**Kick-off: bare hexacopter frame, 290 class**

Hobby pilots who fly by live video want a six-rotor craft that can also carry a small action camera. They buy motors, electronics and battery themselves. We supply the bare frame as a kit, 1,000 a year, and it should cost us no more than €30 to make.

**What it must accept**
- Motors with M3 holes on 16 × 19 mm or M2 holes on 12 × 16 mm, each giving up to 4.4 N. They turn at about 13,500 rpm in hover.
- 5 inch (127 mm) propellers. Neighbouring blades must never touch, even if a joint slips.
- A flight controller with M3 holes on a 30.5 mm square.
- A pilot's board camera up to 32 mm square and 20 g, with M2 holes on a 20 to 28 mm square and a lens holder up to 18 mm across.
- A 50 g action camera, shielded from rotor vibration.
- A 200 g battery, 35 mm wide, on a 20 mm strap.

**Targets**
- Take-off mass 760 g, of which the bare frame is at most 190 g.
- The frame fits a carrying case 325 mm long, 360 mm wide and 110 mm high inside, without being taken apart.
- The pilot's camera sees at least 100° across with no blade in view.
- Any motor mount survives an upward knock of 10 N.
- The craft survives a 3 g landing on one corner, 23 N.
- At least 35 mm of free height under the body, for take-off from short, damp grass.
- A pilot can change a broken motor support at the field with hand tools, leaving the battery and electronics in place.

Processes and suppliers are open.

## Design

Positions are in mm: x runs aft and y sideways from a point on the centre line 1.7 ahead of the side motors.

**What the flying asks**

1. **Load cases.** Hover needs 0.76 × 9.81 / 6 = 1.24 N per motor, and 4.4 N is available, 3.5 times as much. The knock of 10 N therefore sizes the motor supports. The 23 N landing sizes the legs and the arms that carry them.

**Keeping blades apart and out of the picture**

2. **An uneven hexagon.** One motor at the nose would put a blade straight ahead of the camera. A regular hexagon with two front motors needs about 160 mm between neighbours to give 100° of view. It is then 277 mm between the front and rear motors, and nose and pads bring it to about 337 mm, too long for the case. I spread only the front pair, to 190.6 mm, and keep the others at 135 to 140 mm. The closest blade tips clear by 135 − 127 = 8 mm.

3. **Close holes at the arm roots.** The front arm's two screws are only 10 mm apart, so hole play turns into heading error. With 3.05 mm holes, each within 0.02 of its place, and the thinnest M3 screw (2.874), the arm can turn 2 × (0.176 + 0.04) / 10 = 0.043 rad, or 2.5°. If front and side arms both slip toward each other, 1.6 mm of tip gap is left. Ordinary 3.2 mm holes would let the blades touch.

**Arms a pilot can replace**

4. **Six separate arms in a sandwich.** A one-piece main floor with arms needs a sheet of 294 × 325 mm, and one crash scraps it all. Separate arms nest closely on the sheet. Two 1.5 mm plates clamp them, with two screws in each front and side arm and three in each rear arm. The bottom plate ends at the front arms. Running it on to the nose would add up to 62 × 57 × 1.5 mm, 7 g, where there is nothing to clamp.

5. **Phenolic laminate, decided by cost.** Carbon-epoxy sheet is usual in this class and about six times as stiff, but it costs several times as much. Phenolic laminate (100 MPa, 8 GPa) suits the €30 aim, and the kit is described to buyers as laminate. The side arm decides the thickness. At its inner bay, 99.5 mm from the motor, about 8.1 mm of width is left: 10 × 99.5 / (8.1 × 4² / 6) = 46 MPa. At 3 mm this would be 82 MPa before any notch effect, so the arms are 4 mm.

6. **Windows.** Openings in the arms and the three large plates remove about 20 cm³, or 28 g. Solid sheets would take the frame to about 198 g, over the limit. The arm windows also take ties for speed controllers and leads.

7. **One pad for both motor families.** Four 3.2 mm slots reach from 16 to 19 mm across, and diagonal 2.2 mm slots take the M2 patterns. Small bulges leave 1.6 mm outside the cross slots, where the straight edge would leave 0.6.

**Two floors on six posts**

8. **A deck 37 mm up.** The gap takes a 32 mm camera board upright and keeps the battery above the electronics. Four of the six posts stand on arm roots, where the post's lower screw is also an arm bolt. That saves four nuts. The nearest post clears the front blade by 72.3 − 63.5 − 2.5 = 6.3 mm.

**Landing on grass**

9. **Four twin-plate legs.** Landing on the belly gives no free height, and a moulded leg needs a large tool for 4,000 a year. Two 2 mm plates drop into notches in the edges of each front and rear arm, with shoulders above and below. At the waist, 5.9 mm wide after the corner reliefs, the pair sees 23 × 42.7 / (2 × 2 × 5.9² / 6) = 42 MPa. A single plate would see 85. Two M2 screws, tightened against steel tube spacers, hold each pair, and a nylon spool joins the lower ends. The spool is 10 mm across, so it meets a hard floor 1 mm before the plates do. At 6 mm the plates would touch 1 mm before the nylon, and their edges would wear.

**One camera held firmly, one softly**

10. **Pilot's camera.** An upright bracket stands in slots in both floors, just behind the front posts. It needs no screws.

11. **Action camera.** Solid silicone plugs 8.6 mm across and 8 mm high would give about 7 N/mm each, and the camera would bounce at about 120 Hz, too near the 225 Hz of hover. Hollow dampers with a thin domed roof are estimated at 0.3 N/mm. Four of them give √(1,200 / 0.05) / 2π = 25 Hz and a sag of 0.4 mm.

**Leads**

12. No cable is fitted. A 19 mm opening under the controller passes the leads, and windows near the nose serve the cameras.

**Making, at 1,000 frames a year**

- Arms, plates, bracket and leg plates: routed from flat sheet, holes first and outline last. No tooling is needed. Window corners are at least R1, and corners that take a square edge have R0.8 reliefs.
- Posts: 6061-T6 bar, turned, tapped at both ends, anodised.
- Dampers: moulded silicone. Feet: injection-moulded PA6. At 4,000 each, small moulds pay.
- Leg spacers: stainless tube 3 × 0.4, sawn and faced to 13.5 mm to suit each batch of arms.
- Bought: M3 × 6 and M3 × 12 cap screws, M3 lock nuts, M2 × 20 pan screws and M2 nuts.

**Assembly**

1. Stand fourteen M3 × 12 screws on their heads in a nest. Lower the bottom plate and the arms over them.
2. Screw the front posts to the middle plate, lower it on, and fit ten lock nuts.
3. Run the other four posts onto their screws. All post screws take threadlocker, at 0.5 N m.
4. Stand the camera bracket in its slots.
5. Button the dampers into the deck and the camera plate onto them. Lower the deck and fit six screws.
6. Bring each leg's halves, with spacers and foot, into the arm's notches, and fit the nuts to 0.1 N m.

To change an arm, take out its two or three screws from below, ease the neighbouring nuts and draw it outward. The deck stays on. A front or rear arm comes away with its leg. That leg was fitted to another batch of arms, so I sell these spares with a leg matched to their own batch already fitted, which makes them dearer.

**Check against the brief**

| Target | Verdict |
|---|---|
| 290 class | Met: opposite motors 287 and 298 mm apart |
| Case 325 × 360 × 110 mm | Met: 294 × 325 × 101 mm over nose, pads and damper lips |
| Frame 190 g, take-off 760 g | About 170 g estimated, which leaves 590 g for the buyer's parts; to be weighed |
| Motors, controller, cameras, battery | Met: motor slots 16 to 19 mm across for M3 and up to 16 for M2; controller holes 30.5 mm square; board slots 20 to 28 mm square, a 20 mm lens opening and 37 mm of height; 12 mm slots for the action camera's ties; 24 mm strap slots with 40.5 mm between them |
| Blades never touch | 8 mm gap, 1.6 mm with both arms slipped; about 0.7 mm estimated at full thrust, to be tested; if tips touch, the root screws must stand farther apart |
| View 100° | Met: 118° from the bracket |
| 10 N knock | 46 MPa at the weakest section; notch peaks up to 86 MPa estimated against 100, to be tested |
| 23 N landing | 42 MPa in the leg's waist; peaks up to 88 MPa estimated in the rear arm, to be tested |
| Free height 35 mm | Met: 41.5 mm under the screw heads. Damp isn't shown: laminate swells as it takes up water, so strength and leg fits must be tested on soaked arms |
| Camera shielded | 25 Hz estimated; to be tested |
| Arm change at the field | To be tested: a controller screw stands 1.9 mm from the side arm's inner nut, so it needs a slim spanner, and the round posts must be held while their screws turn |
| €30 | Not costed; laminate, flat parts and shared screws serve it, but pieces and assembly must be priced before release |

**Trade-offs and open points**

- The side arms are soft: about 1.1 mm/N estimated, so full thrust lifts a pad about 5 mm. That is 2.5 times the give of a 3 mm carbon arm. Their first mode, near 29 Hz, lies close to the camera's 25 Hz. This stays open: the camera's shake must be measured in flight, and the dampers' roofs changed if the two ring together.
- Leg fits depend on measuring each batch of arms. Spacers 0.1 mm too short would overstress leg and arm, so their length tolerance has yet to be worked out.
- With the battery in the last slots, the balance point is still about 19 mm ahead of the rotors' centre, so the front motors work harder.

design.py (build123d, millimetres) builds the pieces and their assembly, and ends with product, the parts list, where each made piece names the folder of its shop programs. Its other words: bodies: what moves as one, the first standing still; joins: how the copies of a body hold; joints: a tree, each at 0 in the pose drawn; springs: their two ends; order: each copy with the way it comes from, and how far; show: about six seconds of the product at work; carries: the load of its use; yearly: how many are made in a year; spec: the ratings, loads, sizes and flows of such a product; tools: tool points with their payload.

FILE: design.py
"""Mini laminate hexacopter frame, 290 class, as it is sold: without motors, boards or battery. The nose points to -x."""

import math

from build123d import *


# ---- Sheets and levels
PLATE_T, LEG_T = 1.5, 2  # stock sheets
ARM_T = 4
ARM_MID = 48  # middle of the arms above the floor
POST_L, DAMPER_GAP = 37, 8
ARM_Z = ARM_MID - ARM_T / 2  # undersides, from the floor up
BOTTOM_Z = ARM_Z - PLATE_T
MIDDLE_Z = ARM_Z + ARM_T
POST_Z = MIDDLE_Z + PLATE_T
DECK_Z = POST_Z + POST_L
DAMPER_Z = DECK_Z + PLATE_T
CAMERA_Z = DAMPER_Z + DAMPER_GAP
M3_CLEAR, M2_CLEAR = 3.2, 2.2  # ISO 273, fine
ROOT_HOLE = 3.05  # fitted to M3, and drilled within 0.02 of place: the bolts set each arm's heading
LEAD_IN = 0.3  # chamfer under each fitted hole, and on tabs and pilots
STRAP_W, STRAP_L = 1.5, 24  # slots for straps and cable ties
CORNER_R = 1  # tips of the truss and lattice windows
RELIEF_R, RELIEF_IN = 0.8, 0.55  # dog-bone in a corner that takes a square edge

# ---- Arms. Each is drawn from its motor's axis: u runs outward, v across. Places are those of the right side.
MOTOR = {"front": (-122.3, 95.3), "side": (1.7, 148.8), "rear": (112, 70)}
HEADING = {"front": 113, "side": 73.8, "rear": 32.3}
BOLTS = {"front": [(-82.3, 0)], "side": [(-135.7, 0), (-122, 0)], "rear": [(-113, 0), (-101.5, -6)]}
POST_SEAT = {"front": (-72.3, 0), "rear": (-101.5, 6)}  # here a post's screw is also an arm bolt
LOBE_U = {"front": -67.3, "side": -117.5, "rear": -97}  # where the arm leaves the plates
ROOT_U = {"front": -78, "side": -122, "rear": -106}  # where the root begins to narrow
ROOT_END, ROOT_HALF = 4.5, 2.6  # past the inner bolt, and half the width there
LEG_U = {"front": -61, "rear": -89.2}
NECK_U, ARM_TAPER = -13.5, 0.011
NECK_HALF = {"front": 8.3, "side": 7.9, "rear": 8.3}
PAD_HALF, PAD_SHOULDER_U, PAD_CORNER_U, PAD_TIP_U, PAD_TIP_R, PAD_BULGE_R = 11.7, -9, 10.2, 14.8, 15, 3.2
MOTOR_BORE = 8.5
MOTOR_M3 = (16, 19)  # 22xx motor base, M3 on 16 x 19
MOTOR_M2 = 16  # 18xx motor base, M2 on 12 x 16
BAY_U = (-40.7, -93)  # crossings of the truss
WEB_SLOPE, WAIST_U, WAIST_HALF = 0.45, 6.5, 1.2
WAIST_R = (CORNER_R, 2.5)
BOSS_PEAK, BOSS_R, BOSS_HOLE = 4.5, 5, 2.5
FRONT_HOLE_U = -59.5
RAILS = {"front": [2.8], "side": [2, 2.5], "rear": [2.8]}
TRIANGLES = [(-16.2, -28, 4.6), (-65.2, -53.2, 4.5), (-68, -79.5, 4.5), (-114, -105.5, 3.9)]  # base, apex, half width
TRIANGLE_COUNT = {"front": 1, "side": 4, "rear": 3}
REAR_SLIT, REAR_SLIT_W = [(-93, 3.4), (-86.5, 2.9), (-78.5, 5.6)], 1.7  # a bow on each side, clear of the leg's notch

# ---- Legs, drawn from the middle of the arm between their screws: s runs outward, h up
LEG_GAP, LEG_SCREW_PITCH = 13.5, 7.2
LEG_SCREW_L = 20
SPACER_D, SPACER_WALL = 3, 0.4  # the thinnest stock tube that passes an M2 screw and bears its pull
LEG_WAIST = (-2.4, 4)  # the part that lies in the arm's notch
LEG_PLAY = 0.1  # a slip fit: in the slots, over the measured thickness of each batch of arm sheet, and along the arm's notch
LEG_SLOT = ARM_T + LEG_PLAY
NOTCH_FLOOR = LEG_GAP / 2  # flush with the spacers, which are faced to the measured width of each batch of arms
LEG_HEAD = [(7.5, 0, 0), (3.4, 7, 4), (-5, 7, 4), (-5.6, 0, 0)]
LEG_BACK = [LEG_HEAD[-1][:2], (2.4, -28.5), (19.5, -45.3)]
LEG_SHIN = [LEG_HEAD[0][:2], (10, -12), (12, -23)]
LEG_INSTEP = [LEG_SHIN[-1], (18.2, -35.4), (30, -41)]
EYE_S, EYE_R = 43.5, 4
FOOT_PROUD = 1  # the foot meets the floor this far before the plates
EYE_H = EYE_R + FOOT_PROUD - ARM_MID
SOLE_H, TOE_H = -46.2, -41.8
LEG_HOLE = (14.2, -36)
EYE_D = 3
FOOT_D, SPIGOT_L, SPIGOT_TIP_D = 2 * (EYE_R + FOOT_PROUD), 6, 2.3
SPIGOT_D, PILOT_L = EYE_D - 0.1, 1.4  # a slip fit in the eye
BLADE_T = 0.7  # the flat stem from the pilot to the tip
BARB_T, BARB_W, BARB_L = 0.6, 1.4, 3  # two barbs run back from the tip; about 5 N pushes them through the eye
BARB_CATCH, BARB_FROM = 0.3, LEG_T + 0.2  # their square ends spring out behind the plate
FOOT_POCKET, FOOT_WALL, FOOT_DRAFT = (5, 10), 1.8, 2  # the spool is cored out from below

# ---- Middle and bottom plates; outlines are those of the right half, as x, y and corner radius
BODY_HALF, NOSE_X, NOSE_HALF, SHELF_HALF = 27.5, -167, 28.5, 26
STEP_X, SHELF_END_X = (-141, -134), -105.5  # the step behind the front posts, and where the front lobe begins
LOBE_HALF = 9.5
WAIST_X = (-79.5, -51, -15)  # where the lobes leave the body's sides
TAIL_X, TAIL_R = 31.5, 12
FRONT_POST = (-142.8, 23)
NOSE_WINDOW = (-158.3, 13.8, 10.6, 19.5)  # x, y, length, width
LEAD_WINDOW = (-147.2, 6.5, 15)  # x, length, width
FRONT_BORE = (-129.5, 13)  # x, diameter
LADDER_X, LADDER_PITCH, LADDER_COUNT, LADDER_L, LADDER_W, LADDER_R = -80, 17.2, 5, 11.7, 24.6, 4
REAR_WINDOW_X, REAR_WINDOW_L = 6.8, 8.4
STACK_X, STACK_BORE = -15.2, 19
STACK_SQUARE = 30.5  # flight controller, M3 on 30.5 x 30.5
TIE_HOLES, TIE_HOLE_D = (57.4, 34), 2.5
MIDDLE_SLOTS = [(-125.8, 17.3, 19), (-66.5, 19.5, STRAP_L), (STACK_X, 14, 18)]  # x, y, length
BOTTOM_FRONT_X, BOTTOM_FRONT_R = -97.3, 60
SPINE_HALF, BOTTOM_WINDOW_Y = 3, 17  # outer edges of the bottom plate's windows
BOTTOM_WINDOWS = [
    [(-75, SPINE_HALF, 2), (-47.3, SPINE_HALF, 2.5), (-47.3, BOTTOM_WINDOW_Y, 2.5), (-85, BOTTOM_WINDOW_Y, 2)],
    [(-19.7, SPINE_HALF, 3), (-4, SPINE_HALF, 3), (-4, BOTTOM_WINDOW_Y, 3), (-19.7, BOTTOM_WINDOW_Y, 3)],
]
BOTTOM_WEDGES = [[(-83, 0, 2), (-93, 13, 1.5)], [(1.5, 0, 3), (10.8, 14, 1.5)]]
BOTTOM_BORE = (-35.5, 14)  # x, diameter

# ---- Top deck
DECK_FRONT_X, DECK_HALF, DECK_EAR_HALF = -147.5, 26, 27.5
DECK_LOBE_R, DECK_LOBE_ANGLE = 3.8, 35  # round the middle posts
DECK_CORNER_X, DECK_TIP_X = 25.2, 30
LATTICE_X, LATTICE_PITCH = -98, 38.5  # first of four nodes; the end ones are half windows
DIAMOND, DIAMOND_R = 15.9, 4
GUSSET_Y = (4.6, 17)
DECK_TAIL_WINDOW = [(19, 17.4, 2.5), (25, 0, 8)]
DECK_LEAD_WINDOW = (-142.3, 5.4, 18)  # x, length, width
DECK_SLOT_X, DECK_SLOT_PITCH, DECK_SLOT_Y = -31.2, 34.7, 21

# ---- Bracket for the pilot camera
BRACKET_X, BRACKET_HALF = -139, 21
TAB_Y, TAB_W = 15.5, 6
TAB_PLAY = 0.1  # in the slots, both ways
BRACKET_SQUEEZE = 0.1  # between its tabs it is taller than the posts, so that both plates spring against it
BRACKET_EASE = 0.4  # beside the posts, where the plates can't give
LENS_D = 20  # upper half
BOARD_SQUARE = (20, 28)  # board camera, M2 on 20 x 20 to 28 x 28

# ---- Camera plate and its dampers
CAMERA_X, DAMPER_SQUARE = -117.5, 30
CAMERA_EYE_R, CAMERA_WAIST, CAMERA_HOLE = 4.7, 9.5, 5
CAMERA_SLOT_X, CAMERA_SLOT_L = 5.5, 12
DAMPER_HOLE, LIP_D, LIP_T, LIP_R = 6, 8.8, 1.5, 0.6
NECK_D, NECK_L = 6.3, 1.3  # as moulded: the hole squeezes the neck and the plate spreads the lip
BARREL_END_D, BARREL_D, VENT_D = 7.6, 8.6, 2
# The barrel is a thin shell whose domed roof is the spring: 0.3 N/mm in 30 Shore A, so that a 50 g camera bounces at 25 Hz.
DAMPER_WALL, MOUTH_D = 0.6, 5
ROOF_Z, ROOF_R = (6.1, 6.8), 1.2  # at the barrel and at the stem
STEM_D, STEM_R, SEAT_D, SEAT_T = 4.2, 0.3, 7.2, 0.6  # the stem on the roof carries a seat for the camera plate
CAMERA_ROCK = 8  # degrees each way on the rubber: 2 to 3 mm at a damper

# ---- Posts
POST_D, POST_CHAMFER, POST_MOUTH_D = 5, 0.2, 3.2
POST_THREAD, POST_PITCH, POST_TAP_DEPTH, POST_DRILL_DEPTH = 3, 0.5, 8, 11  # depths


# ---- Sketches and places that several pieces share
FLIP = Rot(180, 0, 0)
UP = (Align.CENTER, Align.CENTER, Align.MIN)
DOWN = (Align.CENTER, Align.CENTER, Align.MAX)


def rounded(corners):
    """A polygon of (x, y, radius) corners."""
    with BuildSketch() as sketch:
        with BuildLine():
            FilletPolyline([c[:2] for c in corners], radius=[c[2] for c in corners], close=True)
        make_face()
    return sketch.sketch


def symmetric(half):
    """A polygon from the corners of its half above the x axis."""
    return rounded(half + [(x, -y, r) for x, y, r in reversed(half) if y])


def pair(corners):
    """A polygon and its mirror image about the x axis."""
    return [rounded([(x, side * y, r) for x, y, r in corners]) for side in (1, -1)]


def both_sides(points):
    return [(x, side * y) for x, y in points for side in (1, -1)]


def notch(floor, mouth, middle, width):
    """A notch along x, from its floor out past its mouth, with a dog-bone in both corners."""
    with BuildSketch() as sketch:
        with Locations(((floor + mouth) / 2, middle)):
            Rectangle(abs(mouth - floor), width)
        with Locations((floor + math.copysign(RELIEF_IN, mouth - floor), middle)):
            with GridLocations(0, width - 2 * RELIEF_IN, 1, 2):
                Circle(RELIEF_R)
    return sketch.sketch


def arm_half(arm, u):
    return NECK_HALF[arm] + (NECK_U - u) * ARM_TAPER


def arm_place(arm, side, z=0):
    """Side 1 is the right, -1 the left."""
    x, y = MOTOR[arm]
    return Location((x, side * y, z), (0, 0, side * HEADING[arm]))


def on_arm(arm, u, v):
    """Where a point of a right arm lies in the frame."""
    point = (arm_place(arm, 1) * Pos(u, v)).position
    return point.X, point.Y


BOLT_XY = both_sides([on_arm(arm, *at) for arm in BOLTS for at in BOLTS[arm]])
ROOT_POST_XY = both_sides([on_arm(arm, *at) for arm, at in POST_SEAT.items()])
FRONT_POST_XY = both_sides([FRONT_POST])
POST_XY = FRONT_POST_XY + ROOT_POST_XY
DAMPER_XY = both_sides([(CAMERA_X + way * DAMPER_SQUARE / 2, DAMPER_SQUARE / 2) for way in (-1, 1)])


def lobes():
    """The edge that both lower plates share, from the front arm's lobe to the tail."""
    rear_x, rear_y = on_arm("rear", LOBE_U["rear"], 0)
    return [
        (*on_arm("front", LOBE_U["front"], LOBE_HALF), 1),
        (*on_arm("front", LOBE_U["front"], -LOBE_HALF), 1),
        (WAIST_X[0], BODY_HALF, 2),
        (WAIST_X[1], BODY_HALF, 2),
        (*on_arm("side", LOBE_U["side"], LOBE_HALF), 1),
        (*on_arm("side", LOBE_U["side"], -LOBE_HALF), 1),
        (WAIST_X[2], BODY_HALF, 2),
        (rear_x - (BODY_HALF - rear_y) * math.tan(math.radians(HEADING["rear"])), BODY_HALF, 1.5),
        (*on_arm("rear", LOBE_U["rear"], -LOBE_HALF), 1.5),
        (TAIL_X, 0, TAIL_R),
    ]


def tab_slots():
    """Square-ended slots for the camera bracket's tabs, with their corners relieved sideways."""
    width, length = PLATE_T + TAB_PLAY, TAB_W + TAB_PLAY
    with BuildSketch() as sketch:
        with Locations(both_sides([(BRACKET_X, TAB_Y)])):
            Rectangle(width, length)
            with GridLocations(width, length - 2 * RELIEF_R, 2, 2):
                Circle(RELIEF_R)
    return sketch.sketch


def from_below(points):
    return [Pos(*point) * FLIP for point in points]


# ---- Arms
def arm_outline(arm):
    root = BOLTS[arm][0][0] - ROOT_END
    with BuildSketch() as sketch:
        add(symmetric([
            (PAD_TIP_U, 0, PAD_TIP_R), (PAD_CORNER_U, PAD_HALF, 0.5), (PAD_SHOULDER_U, PAD_HALF, 1), (NECK_U, NECK_HALF[arm], 1.5),
            (ROOT_U[arm], arm_half(arm, ROOT_U[arm]), 3), (root, ROOT_HALF, 3),
        ]))
        with Locations(both_sides([(0, MOTOR_M3[1] / 2)])):
            Circle(PAD_BULGE_R)
        fillet([v for v in sketch.vertices() if abs(v.X) < PAD_BULGE_R and abs(abs(v.Y) - PAD_HALF) < 1e-6], 2)
    return sketch.sketch


def motor_face():
    """Shaft opening, M3 slots and M2 notches."""
    with BuildSketch() as sketch:
        Circle(MOTOR_BORE / 2)
        for angle in (45, -45):
            SlotCenterToCenter(MOTOR_M2, M2_CLEAR, rotation=angle)
        with PolarLocations(sum(MOTOR_M3) / 4, 4):
            SlotCenterToCenter((MOTOR_M3[1] - MOTOR_M3[0]) / 2, M3_CLEAR)
    return sketch.sketch


def bay_windows(arm, u, rail, waist_r):
    """The windows on both sides of a crossing and its boss."""
    edge = arm_half(arm, u) - rail
    reach = WAIST_U + (edge - WAIST_HALF) / WEB_SLOPE
    return pair([
        (u - reach, edge, CORNER_R), (u - WAIST_U, WAIST_HALF, waist_r), (u, BOSS_PEAK, BOSS_R),
        (u + WAIST_U, WAIST_HALF, waist_r), (u + reach, edge, CORNER_R),
    ])


def rear_slits():
    with BuildSketch() as sketch:
        for side in (1, -1):
            SlotArc(Edge.make_three_point_arc(*[(u, side * v) for u, v in REAR_SLIT]), REAR_SLIT_W)
    return sketch.sketch


def truss_arm(arm):
    bays = list(zip(BAY_U, RAILS[arm], WAIST_R))
    with BuildPart() as part:
        with BuildSketch():
            add(arm_outline(arm))
        extrude(amount=ARM_T)
        with BuildSketch():
            add(motor_face())
            for bay in bays:
                add(bay_windows(arm, *bay))
            for base, apex, half in TRIANGLES[: TRIANGLE_COUNT[arm]]:
                add(symmetric([(apex, 0, CORNER_R), (base, half, CORNER_R)]))
            if arm == "rear":
                add(rear_slits())
        extrude(amount=ARM_T, mode=Mode.SUBTRACT)
        if arm in LEG_U:
            with BuildSketch():
                for side in (1, -1):
                    middle = LEG_U[arm] + sum(LEG_WAIST) / 2
                    add(notch(side * NOTCH_FLOOR, side * PAD_HALF, -middle, LEG_WAIST[1] - LEG_WAIST[0] + LEG_PLAY), rotation=90)
            extrude(amount=ARM_T, mode=Mode.SUBTRACT)
        with Locations([(u, 0) for u, *_ in bays] + ([(FRONT_HOLE_U, 0)] if arm == "front" else [])):
            Hole(BOSS_HOLE / 2)
        with Locations(from_below(BOLTS[arm] + ([POST_SEAT[arm]] if arm in POST_SEAT else []))):
            CounterSinkHole(ROOT_HOLE / 2, ROOT_HOLE / 2 + LEAD_IN, counter_sink_angle=90)
    return part.part


def make_front_arm():
    return truss_arm("front")


def make_side_arm():
    return truss_arm("side")


def make_rear_arm():
    return truss_arm("rear")


# ---- Body plates
def make_bottom_plate():
    with BuildPart() as part:
        with BuildSketch():
            add(symmetric([(BOTTOM_FRONT_X, 0, BOTTOM_FRONT_R), *lobes()]))
        extrude(amount=PLATE_T)
        with BuildSketch():
            for corners in BOTTOM_WINDOWS:
                add(pair(corners))
            for half in BOTTOM_WEDGES:
                add(symmetric(half))
            with Locations((BOTTOM_BORE[0], 0)):
                Circle(BOTTOM_BORE[1] / 2)
        extrude(amount=PLATE_T, mode=Mode.SUBTRACT)
        with Locations(from_below(BOLT_XY + ROOT_POST_XY)):
            CounterSinkHole(ROOT_HOLE / 2, ROOT_HOLE / 2 + LEAD_IN, counter_sink_angle=90)
        with Locations((STACK_X, 0)), GridLocations(STACK_SQUARE, STACK_SQUARE, 2, 2):
            Hole(M3_CLEAR / 2)  # for the controller's screws
    return part.part


def make_middle_plate():
    with BuildPart() as part:
        with BuildSketch():
            add(symmetric([(NOSE_X, NOSE_HALF, 3), (STEP_X[0], NOSE_HALF, 4), (STEP_X[1], SHELF_HALF, 4), (SHELF_END_X, SHELF_HALF, 1.5), *lobes()]))
        extrude(amount=PLATE_T)
        with BuildSketch():
            with Locations(both_sides([NOSE_WINDOW[:2]])):
                RectangleRounded(*NOSE_WINDOW[2:], 3)
            with Locations((LEAD_WINDOW[0], 0)):
                RectangleRounded(*LEAD_WINDOW[1:], 2)
            for x, d in (FRONT_BORE, (STACK_X, STACK_BORE)):
                with Locations((x, 0)):
                    Circle(d / 2)
            with Locations((LADDER_X, 0)), GridLocations(LADDER_PITCH, 0, LADDER_COUNT, 1):
                RectangleRounded(LADDER_L, LADDER_W, LADDER_R)
            with Locations((REAR_WINDOW_X, 0)):
                RectangleRounded(REAR_WINDOW_L, LADDER_W, 3.5)
            for x, y, length in MIDDLE_SLOTS:
                with Locations(both_sides([(x, y)])):
                    SlotOverall(length, STRAP_W)
            add(tab_slots())
        extrude(amount=PLATE_T, mode=Mode.SUBTRACT)
        with Locations(from_below(BOLT_XY + ROOT_POST_XY)):
            CounterSinkHole(ROOT_HOLE / 2, ROOT_HOLE / 2 + LEAD_IN, counter_sink_angle=90)
        with Locations(FRONT_POST_XY):
            Hole(M3_CLEAR / 2)
        with Locations((STACK_X, 0)):
            with GridLocations(STACK_SQUARE, STACK_SQUARE, 2, 2):
                Hole(M3_CLEAR / 2)
            with GridLocations(*TIE_HOLES, 2, 2):
                Hole(TIE_HOLE_D / 2)
    return part.part


def make_top_deck():
    nodes = [LATTICE_X + k * LATTICE_PITCH for k in range(4)]
    gusset = GUSSET_Y[1] - GUSSET_Y[0]
    post_x, post_y = on_arm("front", *POST_SEAT["front"])
    lobe_peak = post_y + DECK_LOBE_R / math.sin(math.radians(DECK_LOBE_ANGLE))
    lobe_half = (lobe_peak - DECK_HALF) * math.tan(math.radians(DECK_LOBE_ANGLE))
    with BuildPart() as part:
        with BuildSketch():
            add(symmetric([
                (DECK_FRONT_X, DECK_EAR_HALF, 4), (STEP_X[0], DECK_EAR_HALF, 4), (STEP_X[1], DECK_HALF, 4),
                (post_x - lobe_half, DECK_HALF, 3), (post_x, lobe_peak, DECK_LOBE_R), (post_x + lobe_half, DECK_HALF, 3),
                (DECK_CORNER_X, DECK_HALF, 3), (DECK_TIP_X, 0, 8),
            ]))
        extrude(amount=PLATE_T)
        with BuildSketch():
            with Locations([(x, 0) for x in (CAMERA_X, *nodes[1:3])]):
                RectangleRounded(DIAMOND * math.sqrt(2), DIAMOND * math.sqrt(2), DIAMOND_R, rotation=45)
            add(symmetric([(nodes[0] + DIAMOND, 0, DIAMOND_R), (nodes[0], DIAMOND, 2.5)]))
            add(symmetric([(nodes[3] - DIAMOND, 0, DIAMOND_R), *DECK_TAIL_WINDOW]))
            for node in nodes[:3]:
                x = node + LATTICE_PITCH / 2
                add(pair([(x, GUSSET_Y[0], DIAMOND_R), (x + gusset, GUSSET_Y[1], CORNER_R), (x - gusset, GUSSET_Y[1], CORNER_R)]))
            with Locations((DECK_LEAD_WINDOW[0], 0)):
                RectangleRounded(*DECK_LEAD_WINDOW[1:], 2)
            with Locations((DECK_SLOT_X, 0)), GridLocations(DECK_SLOT_PITCH, 2 * DECK_SLOT_Y, 3, 2):
                SlotOverall(STRAP_L, STRAP_W)
            with Locations(both_sides([(CAMERA_X, DECK_SLOT_Y)])):
                SlotOverall(STRAP_L, STRAP_W)
            add(tab_slots())
        extrude(amount=PLATE_T, mode=Mode.SUBTRACT)
        with Locations(POST_XY):
            Hole(M3_CLEAR / 2)
        with Locations(DAMPER_XY):
            Hole(DAMPER_HOLE / 2)
    return part.part


def make_camera_bracket():
    """Clamped between the middle plate and the deck; x runs across the frame, y up from the bracket's middle."""
    inner, outer = POST_L + BRACKET_SQUEEZE, POST_L - BRACKET_EASE
    with BuildPart() as part:
        with BuildSketch() as sketch:
            Rectangle(2 * BRACKET_HALF, outer)
            Rectangle(2 * TAB_Y, inner)
            with GridLocations(2 * TAB_Y, 0, 2, 1):
                Rectangle(TAB_W, POST_L + 2 * PLATE_T)
            chamfer([v for v in sketch.vertices() if abs(v.Y) > inner / 2 + 1], LEAD_IN)
            for way, height in ((-1, inner), (1, outer)):
                with GridLocations(2 * (TAB_Y + way * (TAB_W / 2 + RELIEF_R)), height, 2, 2):
                    Circle(RELIEF_R, mode=Mode.SUBTRACT)
        extrude(amount=PLATE_T)
        with BuildSketch():
            Circle(LENS_D / 2)
            with PolarLocations(sum(BOARD_SQUARE) / 4 * math.sqrt(2), 4, start_angle=45):
                SlotCenterToCenter((BOARD_SQUARE[1] - BOARD_SQUARE[0]) / math.sqrt(2), M2_CLEAR)
        extrude(amount=PLATE_T, mode=Mode.SUBTRACT)
    return part.part


def make_camera_plate():
    reach, rise = DAMPER_SQUARE / 2, DAMPER_SQUARE / 2 - CAMERA_WAIST
    scallop = (reach**2 + rise**2 - CAMERA_EYE_R**2) / (2 * (rise + CAMERA_EYE_R))  # tangent to both eyes
    with BuildPart() as part:
        with BuildSketch():
            Polygon([Vector(*at).rotate(Axis.Z, 90 * k) for k in range(4) for at in ((CAMERA_WAIST + scallop, 0), (reach, reach))], align=None)
            with GridLocations(DAMPER_SQUARE, DAMPER_SQUARE, 2, 2):
                Circle(CAMERA_EYE_R)
            with PolarLocations(CAMERA_WAIST + scallop, 4):
                Circle(scallop, mode=Mode.SUBTRACT)
        extrude(amount=PLATE_T)
        with BuildSketch():
            with GridLocations(2 * CAMERA_SLOT_X, 0, 2, 1):
                SlotOverall(CAMERA_SLOT_L, STRAP_W, rotation=90)
        extrude(amount=PLATE_T, mode=Mode.SUBTRACT)
        Hole(CAMERA_HOLE / 2)
        with GridLocations(DAMPER_SQUARE, DAMPER_SQUARE, 2, 2):
            Hole(DAMPER_HOLE / 2)
    return part.part


# ---- Legs
def make_leg_plate():
    with BuildPart() as part:
        with BuildSketch() as outline:
            with BuildLine():
                FilletPolyline([c[:2] for c in LEG_HEAD], radius=[c[2] for c in LEG_HEAD[1:-1]])
                ThreePointArc(LEG_BACK)
                Polyline(LEG_BACK[-1], (EYE_S, SOLE_H), (EYE_S, TOE_H), LEG_INSTEP[-1])
                ThreePointArc(LEG_INSTEP)
                ThreePointArc(LEG_SHIN)
            make_face()
            with Locations((EYE_S, EYE_H)):
                Circle(EYE_R)
            fillet([v for v in outline.vertices() if EYE_S - EYE_R < v.X < EYE_S - 1], CORNER_R)
        extrude(amount=LEG_T)
        with BuildSketch():
            for floor in LEG_WAIST:
                add(notch(floor, 3 * floor, 0, LEG_SLOT))
        extrude(amount=LEG_T, mode=Mode.SUBTRACT)
        with Locations(both_sides([(0, LEG_SCREW_PITCH / 2)]) + [LEG_HOLE]):
            Hole(M2_CLEAR / 2)
        with Locations((EYE_S, EYE_H)):
            Hole(EYE_D / 2)
    return part.part


def make_leg_spacer():
    """Stands between the leg plates round each screw, and takes the screw's pull."""
    with BuildPart() as part:
        Cylinder(SPACER_D / 2, LEG_GAP)
        Hole(SPACER_D / 2 - SPACER_WALL)
    return part.part


def make_foot():
    """A spool between the leg plates; each barbed spigot snaps through its eye, and lets go when it is pinched."""
    shoulder, reach = LEG_GAP / 2, EYE_D / 2 + BARB_CATCH
    catch, tip = shoulder + BARB_FROM, shoulder + SPIGOT_L
    root = reach - (reach - SPIGOT_TIP_D / 2) * BARB_L / (tip - catch)
    with BuildPart() as part:
        with Locations((0, 0, catch)):
            Cone(reach, SPIGOT_TIP_D / 2, tip - catch, align=UP)
        Box(FOOT_D, BARB_W, tip, align=UP, mode=Mode.INTERSECT)
        with BuildSketch(Plane.XZ):
            Polygon((0, catch), (reach - BARB_T, catch), (root - BARB_T, catch + BARB_L), (0, catch + BARB_L), align=None)
            mirror(about=Plane.YZ)
        extrude(amount=BARB_W, both=True, mode=Mode.SUBTRACT)
        Cylinder(SPIGOT_D / 2, shoulder + PILOT_L, align=UP)
        chamfer(part.edges(Select.LAST).sort_by(Axis.Z)[-1], LEAD_IN)
        Box(BLADE_T, SPIGOT_TIP_D, tip, align=UP)
        Cylinder(FOOT_D / 2, shoulder, align=UP)
        mirror(about=Plane.XY)
        with BuildSketch(Plane.XZ.offset(FOOT_D / 2)):
            RectangleRounded(*FOOT_POCKET, 0.8)
        extrude(amount=FOOT_WALL - FOOT_D, taper=FOOT_DRAFT, mode=Mode.SUBTRACT)
    return part.part


# ---- Posts and dampers
def make_post():
    with BuildPart() as part:
        Cylinder(POST_D / 2, POST_L, align=(Align.CENTER, Align.CENTER, Align.MIN))
        chamfer(part.edges().filter_by(GeomType.CIRCLE), POST_CHAMFER)
        with Locations(Pos(0, 0, POST_L), Rot(180, 0, 0)):
            CounterSinkHole(POST_THREAD / 2, POST_MOUTH_D / 2, POST_TAP_DEPTH, counter_sink_angle=90)
            Hole((POST_THREAD - POST_PITCH) / 2, POST_DRILL_DEPTH)
    return part.part


def damper_hollow():
    """The damper's air chamber, with its mouth below and its vent above."""
    end, inside = NECK_L + LIP_T, BARREL_D / 2 - DAMPER_WALL
    slope = (ROOF_Z[1] - ROOF_Z[0]) / ((BARREL_D - STEM_D) / 2)
    roof = lambda r: ROOF_Z[0] + (BARREL_D / 2 - r) * slope - DAMPER_WALL * math.hypot(1, slope)
    floor, belly = (BARREL_END_D / 2 - DAMPER_WALL, 1.5 * DAMPER_WALL), (inside, DAMPER_GAP / 2)
    with BuildSketch(Plane.XZ) as sketch:
        with BuildLine():
            Polyline(floor, (MOUTH_D / 2, DAMPER_WALL / 2), (MOUTH_D / 2, -end), (0, -end), (0, DAMPER_GAP + end), (VENT_D / 2, DAMPER_GAP + end), (VENT_D / 2, roof(VENT_D / 2)))
            FilletPolyline((VENT_D / 2, roof(VENT_D / 2)), (inside, roof(inside)), belly, radius=ROOF_R - DAMPER_WALL)
            TangentArc(belly, floor, tangent=(0, -1))
        make_face()
    return sketch.sketch


def damper_body():
    """Barrel, roof, stem, seat, necks and lips; z = 0 is the face that stands on the deck."""
    foot, belly, seat = (BARREL_END_D / 2, 0), (BARREL_D / 2, DAMPER_GAP / 2), (SEAT_D / 2, DAMPER_GAP - SEAT_T)
    with BuildSketch(Plane.XZ) as sketch:
        with BuildLine():
            TangentArc(belly, foot, tangent=(0, -1))
            FilletPolyline(belly, (BARREL_D / 2, ROOF_Z[0]), (STEM_D / 2, ROOF_Z[1]), (STEM_D / 2, seat[1]), seat, radius=[ROOF_R, STEM_R, STEM_R])
            Polyline(seat, (SEAT_D / 2, DAMPER_GAP), (0, DAMPER_GAP), (0, 0), foot)
        make_face()
        with Locations((0, DAMPER_GAP / 2)):
            with GridLocations(0, DAMPER_GAP + NECK_L, 1, 2):
                Rectangle(NECK_D / 2, NECK_L, align=(Align.MIN, Align.CENTER))
            with GridLocations(0, DAMPER_GAP + 2 * NECK_L + LIP_T, 1, 2):
                Rectangle(LIP_D / 2, LIP_T, align=(Align.MIN, Align.CENTER))
        fillet(sketch.vertices().group_by(Axis.X)[-1], LIP_R)
    return sketch.sketch


def make_damper():
    with BuildPart() as part:
        revolve(damper_body(), Axis.Z)
        revolve(damper_hollow(), Axis.Z, mode=Mode.SUBTRACT)
    return part.part


# ---- Standard parts
def make_cap_screw(length):
    """ISO 4762 M3."""
    with BuildPart() as part:
        Cylinder(2.75, 3, align=UP)
        Cylinder(1.5, length, align=DOWN)
        rims = part.edges().filter_by(GeomType.CIRCLE).sort_by(Axis.Z)
        chamfer([rims[0], rims[-1]], 0.3)
        with BuildSketch(Plane.XY.offset(3)):
            RegularPolygon(1.25, 6, major_radius=False)
        extrude(amount=-1.65, mode=Mode.SUBTRACT)
    return part.part


def make_pan_screw():
    """ISO 7045 M2."""
    with BuildPart() as part:
        Cylinder(2, 1.6, align=UP)
        fillet(part.edges().sort_by(Axis.Z)[-1], 0.85)
        Cylinder(1, LEG_SCREW_L, align=DOWN)
        chamfer(part.edges().sort_by(Axis.Z)[0], 0.24)
        with BuildSketch(Plane.XY.offset(1.6)):
            Rectangle(2, 0.5)
            Rectangle(0.5, 2)
        extrude(amount=-1, mode=Mode.SUBTRACT)
    return part.part


def hexagon_nut(thread, flats, height, collar=0):
    with BuildPart() as part:
        Cylinder(flats * 0.58, height, align=UP)
        chamfer(part.edges().filter_by(GeomType.CIRCLE), flats * 0.085)
        with BuildSketch():
            RegularPolygon(flats / 2, 6, major_radius=False)
        extrude(amount=height, mode=Mode.INTERSECT)
        if collar:
            Cylinder(flats / 2 - 0.15, height + collar, align=UP)
            fillet(part.edges().sort_by(Axis.Z)[-1], 0.4 * collar)
        Hole(thread / 2)
    return part.part


def make_lock_nut():
    """ISO 10511 M3."""
    return hexagon_nut(3, 5.5, 2.4, collar=1.6)


def make_leg_nut():
    """ISO 4032 M2."""
    return hexagon_nut(2, 4, 1.6)


# ---- Places of the copies
SIDES = (1, -1)
LEGS = [(arm, side) for arm in LEG_U for side in SIDES]
LEG_FACE = LEG_GAP / 2 + LEG_T


def leg_place(arm, side):
    """The middle plane of a leg: x outward, y up, z across the arm."""
    return arm_place(arm, side, ARM_MID) * Pos(LEG_U[arm], 0, 0) * Rot(90, 0, 0)


def leg_screw_place(arm, side, level):
    """The middle of a leg's upper (1) or lower (-1) screw, z toward its head: the two go in from opposite sides."""
    return leg_place(arm, side) * Pos(0, level * LEG_SCREW_PITCH / 2, 0) * (Rot(0, 0, 0) if side * level > 0 else FLIP)


LEG_SCREWS = [leg_screw_place(*leg, level) for leg in LEGS for level in (1, -1)]

if __name__ == "__main__":
    front_arm, side_arm, rear_arm = make_front_arm(), make_side_arm(), make_rear_arm()
    post, damper, leg_plate, leg_spacer, foot = make_post(), make_damper(), make_leg_plate(), make_leg_spacer(), make_foot()
    short_screw, long_screw = make_cap_screw(6), make_cap_screw(12)
    lock_nut, leg_screw, leg_nut = make_lock_nut(), make_pan_screw(), make_leg_nut()
    assembly = Compound(children=[
        Location((0, 0, BOTTOM_Z)) * make_bottom_plate(),  # Bottom plate-1
        *[arm_place("front", side, ARM_Z) * front_arm for side in SIDES],  # Front arm
        *[arm_place("side", side, ARM_Z) * side_arm for side in SIDES],  # Side arm
        *[arm_place("rear", side, ARM_Z) * rear_arm for side in SIDES],  # Rear arm
        Location((0, 0, MIDDLE_Z)) * make_middle_plate(),  # Middle plate-1
        *[Location((x, y, BOTTOM_Z)) * FLIP * long_screw for x, y in BOLT_XY],  # Arm bolt
        *[Location((x, y, POST_Z)) * lock_nut for x, y in BOLT_XY],  # Lock nut
        *[Location((x, y, POST_Z)) * post for x, y in POST_XY],  # Post
        *[Location((x, y, BOTTOM_Z)) * FLIP * long_screw for x, y in ROOT_POST_XY],  # Root screw
        *[Location((x, y, MIDDLE_Z)) * FLIP * short_screw for x, y in FRONT_POST_XY],  # Post screw
        Plane.YZ.location * Pos(0, POST_Z + POST_L / 2, BRACKET_X - PLATE_T / 2) * make_camera_bracket(),  # Camera bracket-1
        Location((0, 0, DECK_Z)) * make_top_deck(),  # Top deck-1
        *[Location((x, y, DAMPER_Z)) * short_screw for x, y in POST_XY],  # Post screw
        *[Location((x, y, DAMPER_Z)) * damper for x, y in DAMPER_XY],  # Damper
        Location((CAMERA_X, 0, CAMERA_Z)) * make_camera_plate(),  # Camera plate-1
        *[leg_place(*leg) * Pos(0, 0, z) * leg_plate for leg in LEGS for z in (-LEG_FACE, LEG_GAP / 2)],  # Leg plate
        *[leg_place(*leg) * Pos(EYE_S, EYE_H, 0) * foot for leg in LEGS],  # Foot
        *[place * leg_spacer for place in LEG_SCREWS],  # Leg spacer
        *[place * Pos(0, 0, LEG_FACE) * leg_screw for place in LEG_SCREWS],  # Leg screw
        *[place * FLIP * Pos(0, 0, LEG_FACE) * leg_nut for place in LEG_SCREWS],  # Leg nut
    ])


def copies(piece, first, last):
    return [f"{piece}-{k}" for k in range(first, last + 1)]


def leg_steps(k):
    """One leg: each plate takes a screw and its spacer on the bench, the first also the foot. They meet on the arm, and the nuts draw them home."""
    leg, steps = Plane(leg_place(*LEGS[k])), []
    outward, across = leg.x_dir, leg.z_dir
    screws = sorted((2 * k, 2 * k + 1), key=lambda n: Plane(LEG_SCREWS[n]).z_dir.dot(across))
    for half, n in enumerate(screws, 1):
        head, group = Plane(LEG_SCREWS[n]).z_dir, f"leg {k + 1}, half {half}"
        bench = [
            {"put": [f"Leg plate-{2 * k + half}"]},
            {"put": [f"Leg screw-{n + 1}"], "from": head, "travel": 22},
            {"put": [f"Leg spacer-{n + 1}"], "from": -head, "travel": 20},
        ]
        if half == 1:
            bench.append({"put": [f"Foot-{k + 1}"], "from": across, "travel": 10})
        steps += [{"group": group, "steps": bench}, {"put": [f"@{group}"], "path": [8 * head, 20 * outward]}]
    return steps + [{"put": [f"Leg nut-{n + 1}"], "from": -Plane(LEG_SCREWS[n]).z_dir, "travel": 4} for n in screws]


# The arms are sized for this laminate (100 MPa, 8 GPa), to carry 10 N on a pad.
LAMINATE = "phenolic laminate"
ROUTED = ["Bottom plate", "Middle plate", "Top deck", "Camera bracket", "Camera plate", "Front arm", "Side arm", "Rear arm", "Leg plate"]
ARMS = [name for arm in MOTOR for name in copies(f"{arm.title()} arm", 1, 2)]
DAMPERS = copies("Damper", 1, 4)
ABOVE, BELOW = [0, 0, 1], [0, 0, -1]
CAMERA_PIVOT = [CAMERA_X, 0, CAMERA_Z]

product = {
    "name": "Mini laminate hexacopter frame",
    "yearly": 1000,
    "pieces": {
        **{name: {"folder": name.lower().replace(" ", "_"), "material": LAMINATE, "finish": "#2e2b29 plastic"} for name in ROUTED},
        "Post": {"folder": "post", "material": "aluminium 6061-T6", "finish": "#c0142e anodised aluminium"},
        "Damper": {"folder": "damper", "material": "silicone", "finish": "#4fc0e0 rubber"},
        "Leg spacer": {"folder": "leg_spacer", "material": "stainless steel 304", "finish": "stainless steel"},
        "Foot": {"folder": "foot", "material": "PA6", "finish": "#efebdc plastic"},
        "Post screw": {"bought": "ISO4762 M3x6", "finish": "blackened steel"},
        "Arm bolt": {"bought": "ISO4762 M3x12", "finish": "blackened steel"},  # passes its lock nut by two pitches
        "Root screw": {"bought": "ISO4762 M3x12", "finish": "blackened steel"},
        "Lock nut": {"bought": "ISO10511 M3", "finish": "zinc steel"},
        # The leg screws are tightened against their spacers, to 0.1 N m with medium threadlocker, and pass their nuts by two pitches.
        # The spacers' ends bed into the plates, which draws these onto the arm's edges without bowing their waists.
        "Leg screw": {"bought": f"ISO7045 M2x{LEG_SCREW_L}", "finish": "zinc steel"},
        "Leg nut": {"bought": "ISO4032 M2", "finish": "zinc steel"},
    },
    "bodies": {"frame": ["Bottom plate-1"], "camera mount": ["Camera plate-1"]},
    "joins": [
        *[[f"Foot-{k // 2 + 1}", f"Leg plate-{k + 1}", "snap"] for k in range(8)],
        *[[name, plate, "snap"] for name in DAMPERS for plate in ("Top deck-1", "Camera plate-1")],
    ],
    "joints": [  # the four dampers are the joint: the plate rocks about its middle as they bend, and they spring it back
        {"name": "camera", "type": "ball", "on": "frame", "moves": "camera mount", "at": CAMERA_PIVOT, "axis": ABOVE,
         "range": {way: [-CAMERA_ROCK, CAMERA_ROCK] for way in ("tilt", "lean", "turn")}},
    ],
    "springs": [{"copy": name, "from": ["frame", [x, y, DAMPER_Z]], "to": ["camera mount", [x, y, CAMERA_Z]]} for name, (x, y) in zip(DAMPERS, DAMPER_XY)],
    # No drives and no cables: the frame is sold bare, and the buyer fits motors to its six pads.
    "order": [
        # The fourteen long screws stand on their heads on the hexagon pins of a bench nest, and pilot every sheet that follows.
        {"put": copies("Arm bolt", 1, 10) + copies("Root screw", 1, 4)},
        {"put": ["Bottom plate-1"], "from": ABOVE, "travel": 14},
        {"put": ARMS, "from": ABOVE, "travel": 14},
        {"group": "middle", "steps": [
            {"put": ["Middle plate-1"]},
            {"put": copies("Post screw", 1, 2), "from": BELOW, "travel": 8},
            {"put": copies("Post", 1, 2), "from": ABOVE, "travel": 8},
        ]},
        {"put": ["@middle"], "from": ABOVE, "travel": 14},
        {"put": copies("Lock nut", 1, 10), "from": ABOVE, "travel": 8},
        {"put": copies("Post", 3, 6), "from": ABOVE, "travel": 8},
        {"put": ["Camera bracket-1"], "from": ABOVE, "travel": 42},
        {"group": "deck", "steps": [
            {"put": ["Top deck-1"]},
            {"put": DAMPERS, "from": ABOVE, "travel": 8},
            {"put": ["Camera plate-1"], "from": ABOVE, "travel": 8},
        ]},
        {"put": ["@deck"], "from": ABOVE, "travel": 10},
        {"put": copies("Post screw", 3, 8), "from": ABOVE, "travel": 16},
        *[step for k in range(len(LEGS)) for step in leg_steps(k)],
    ],
    "show": [{"move": {f"camera.{way}": angle}, "seconds": 0.7} for way in ("tilt", "lean", "turn") for angle in (CAMERA_ROCK, -CAMERA_ROCK, 0)],
    "tools": [{"on": "Camera plate-1", "at": [CAMERA_X, 0, CAMERA_Z + PLATE_T], "payload_kg": 0.05}],
    "carries": [
        {"on": ["Top deck-1"], "newtons": 2},  # battery, strapped through the last pair of slots to balance the cameras
        {"on": ["Middle plate-1"], "newtons": 2},  # boards, radio and wiring round the controller square, and the pilot camera
        {"on": ["Camera plate-1"], "newtons": 0.5},  # action camera
        {"on": ARMS, "newtons": 1.6},  # motors, propellers and speed controllers
    ],
    "spec": {
        "size": [294, 325, 101],
        "grams": 170,
        "mates": [["Middle plate-1", f"holes {STACK_SQUARE}"]],
        "loads": [
            # a knock on a motor pad, eight times its share of 760 g in hover
            *[{"on": f"{arm.title()} arm-1", "newtons": 10, "way": ABOVE, "at": [*MOTOR[arm], ARM_Z]} for arm in MOTOR],
            {"on": "Foot-1", "newtons": 23, "way": ABOVE},  # 760 g landing on one foot at 3 g
        ],
    },
}
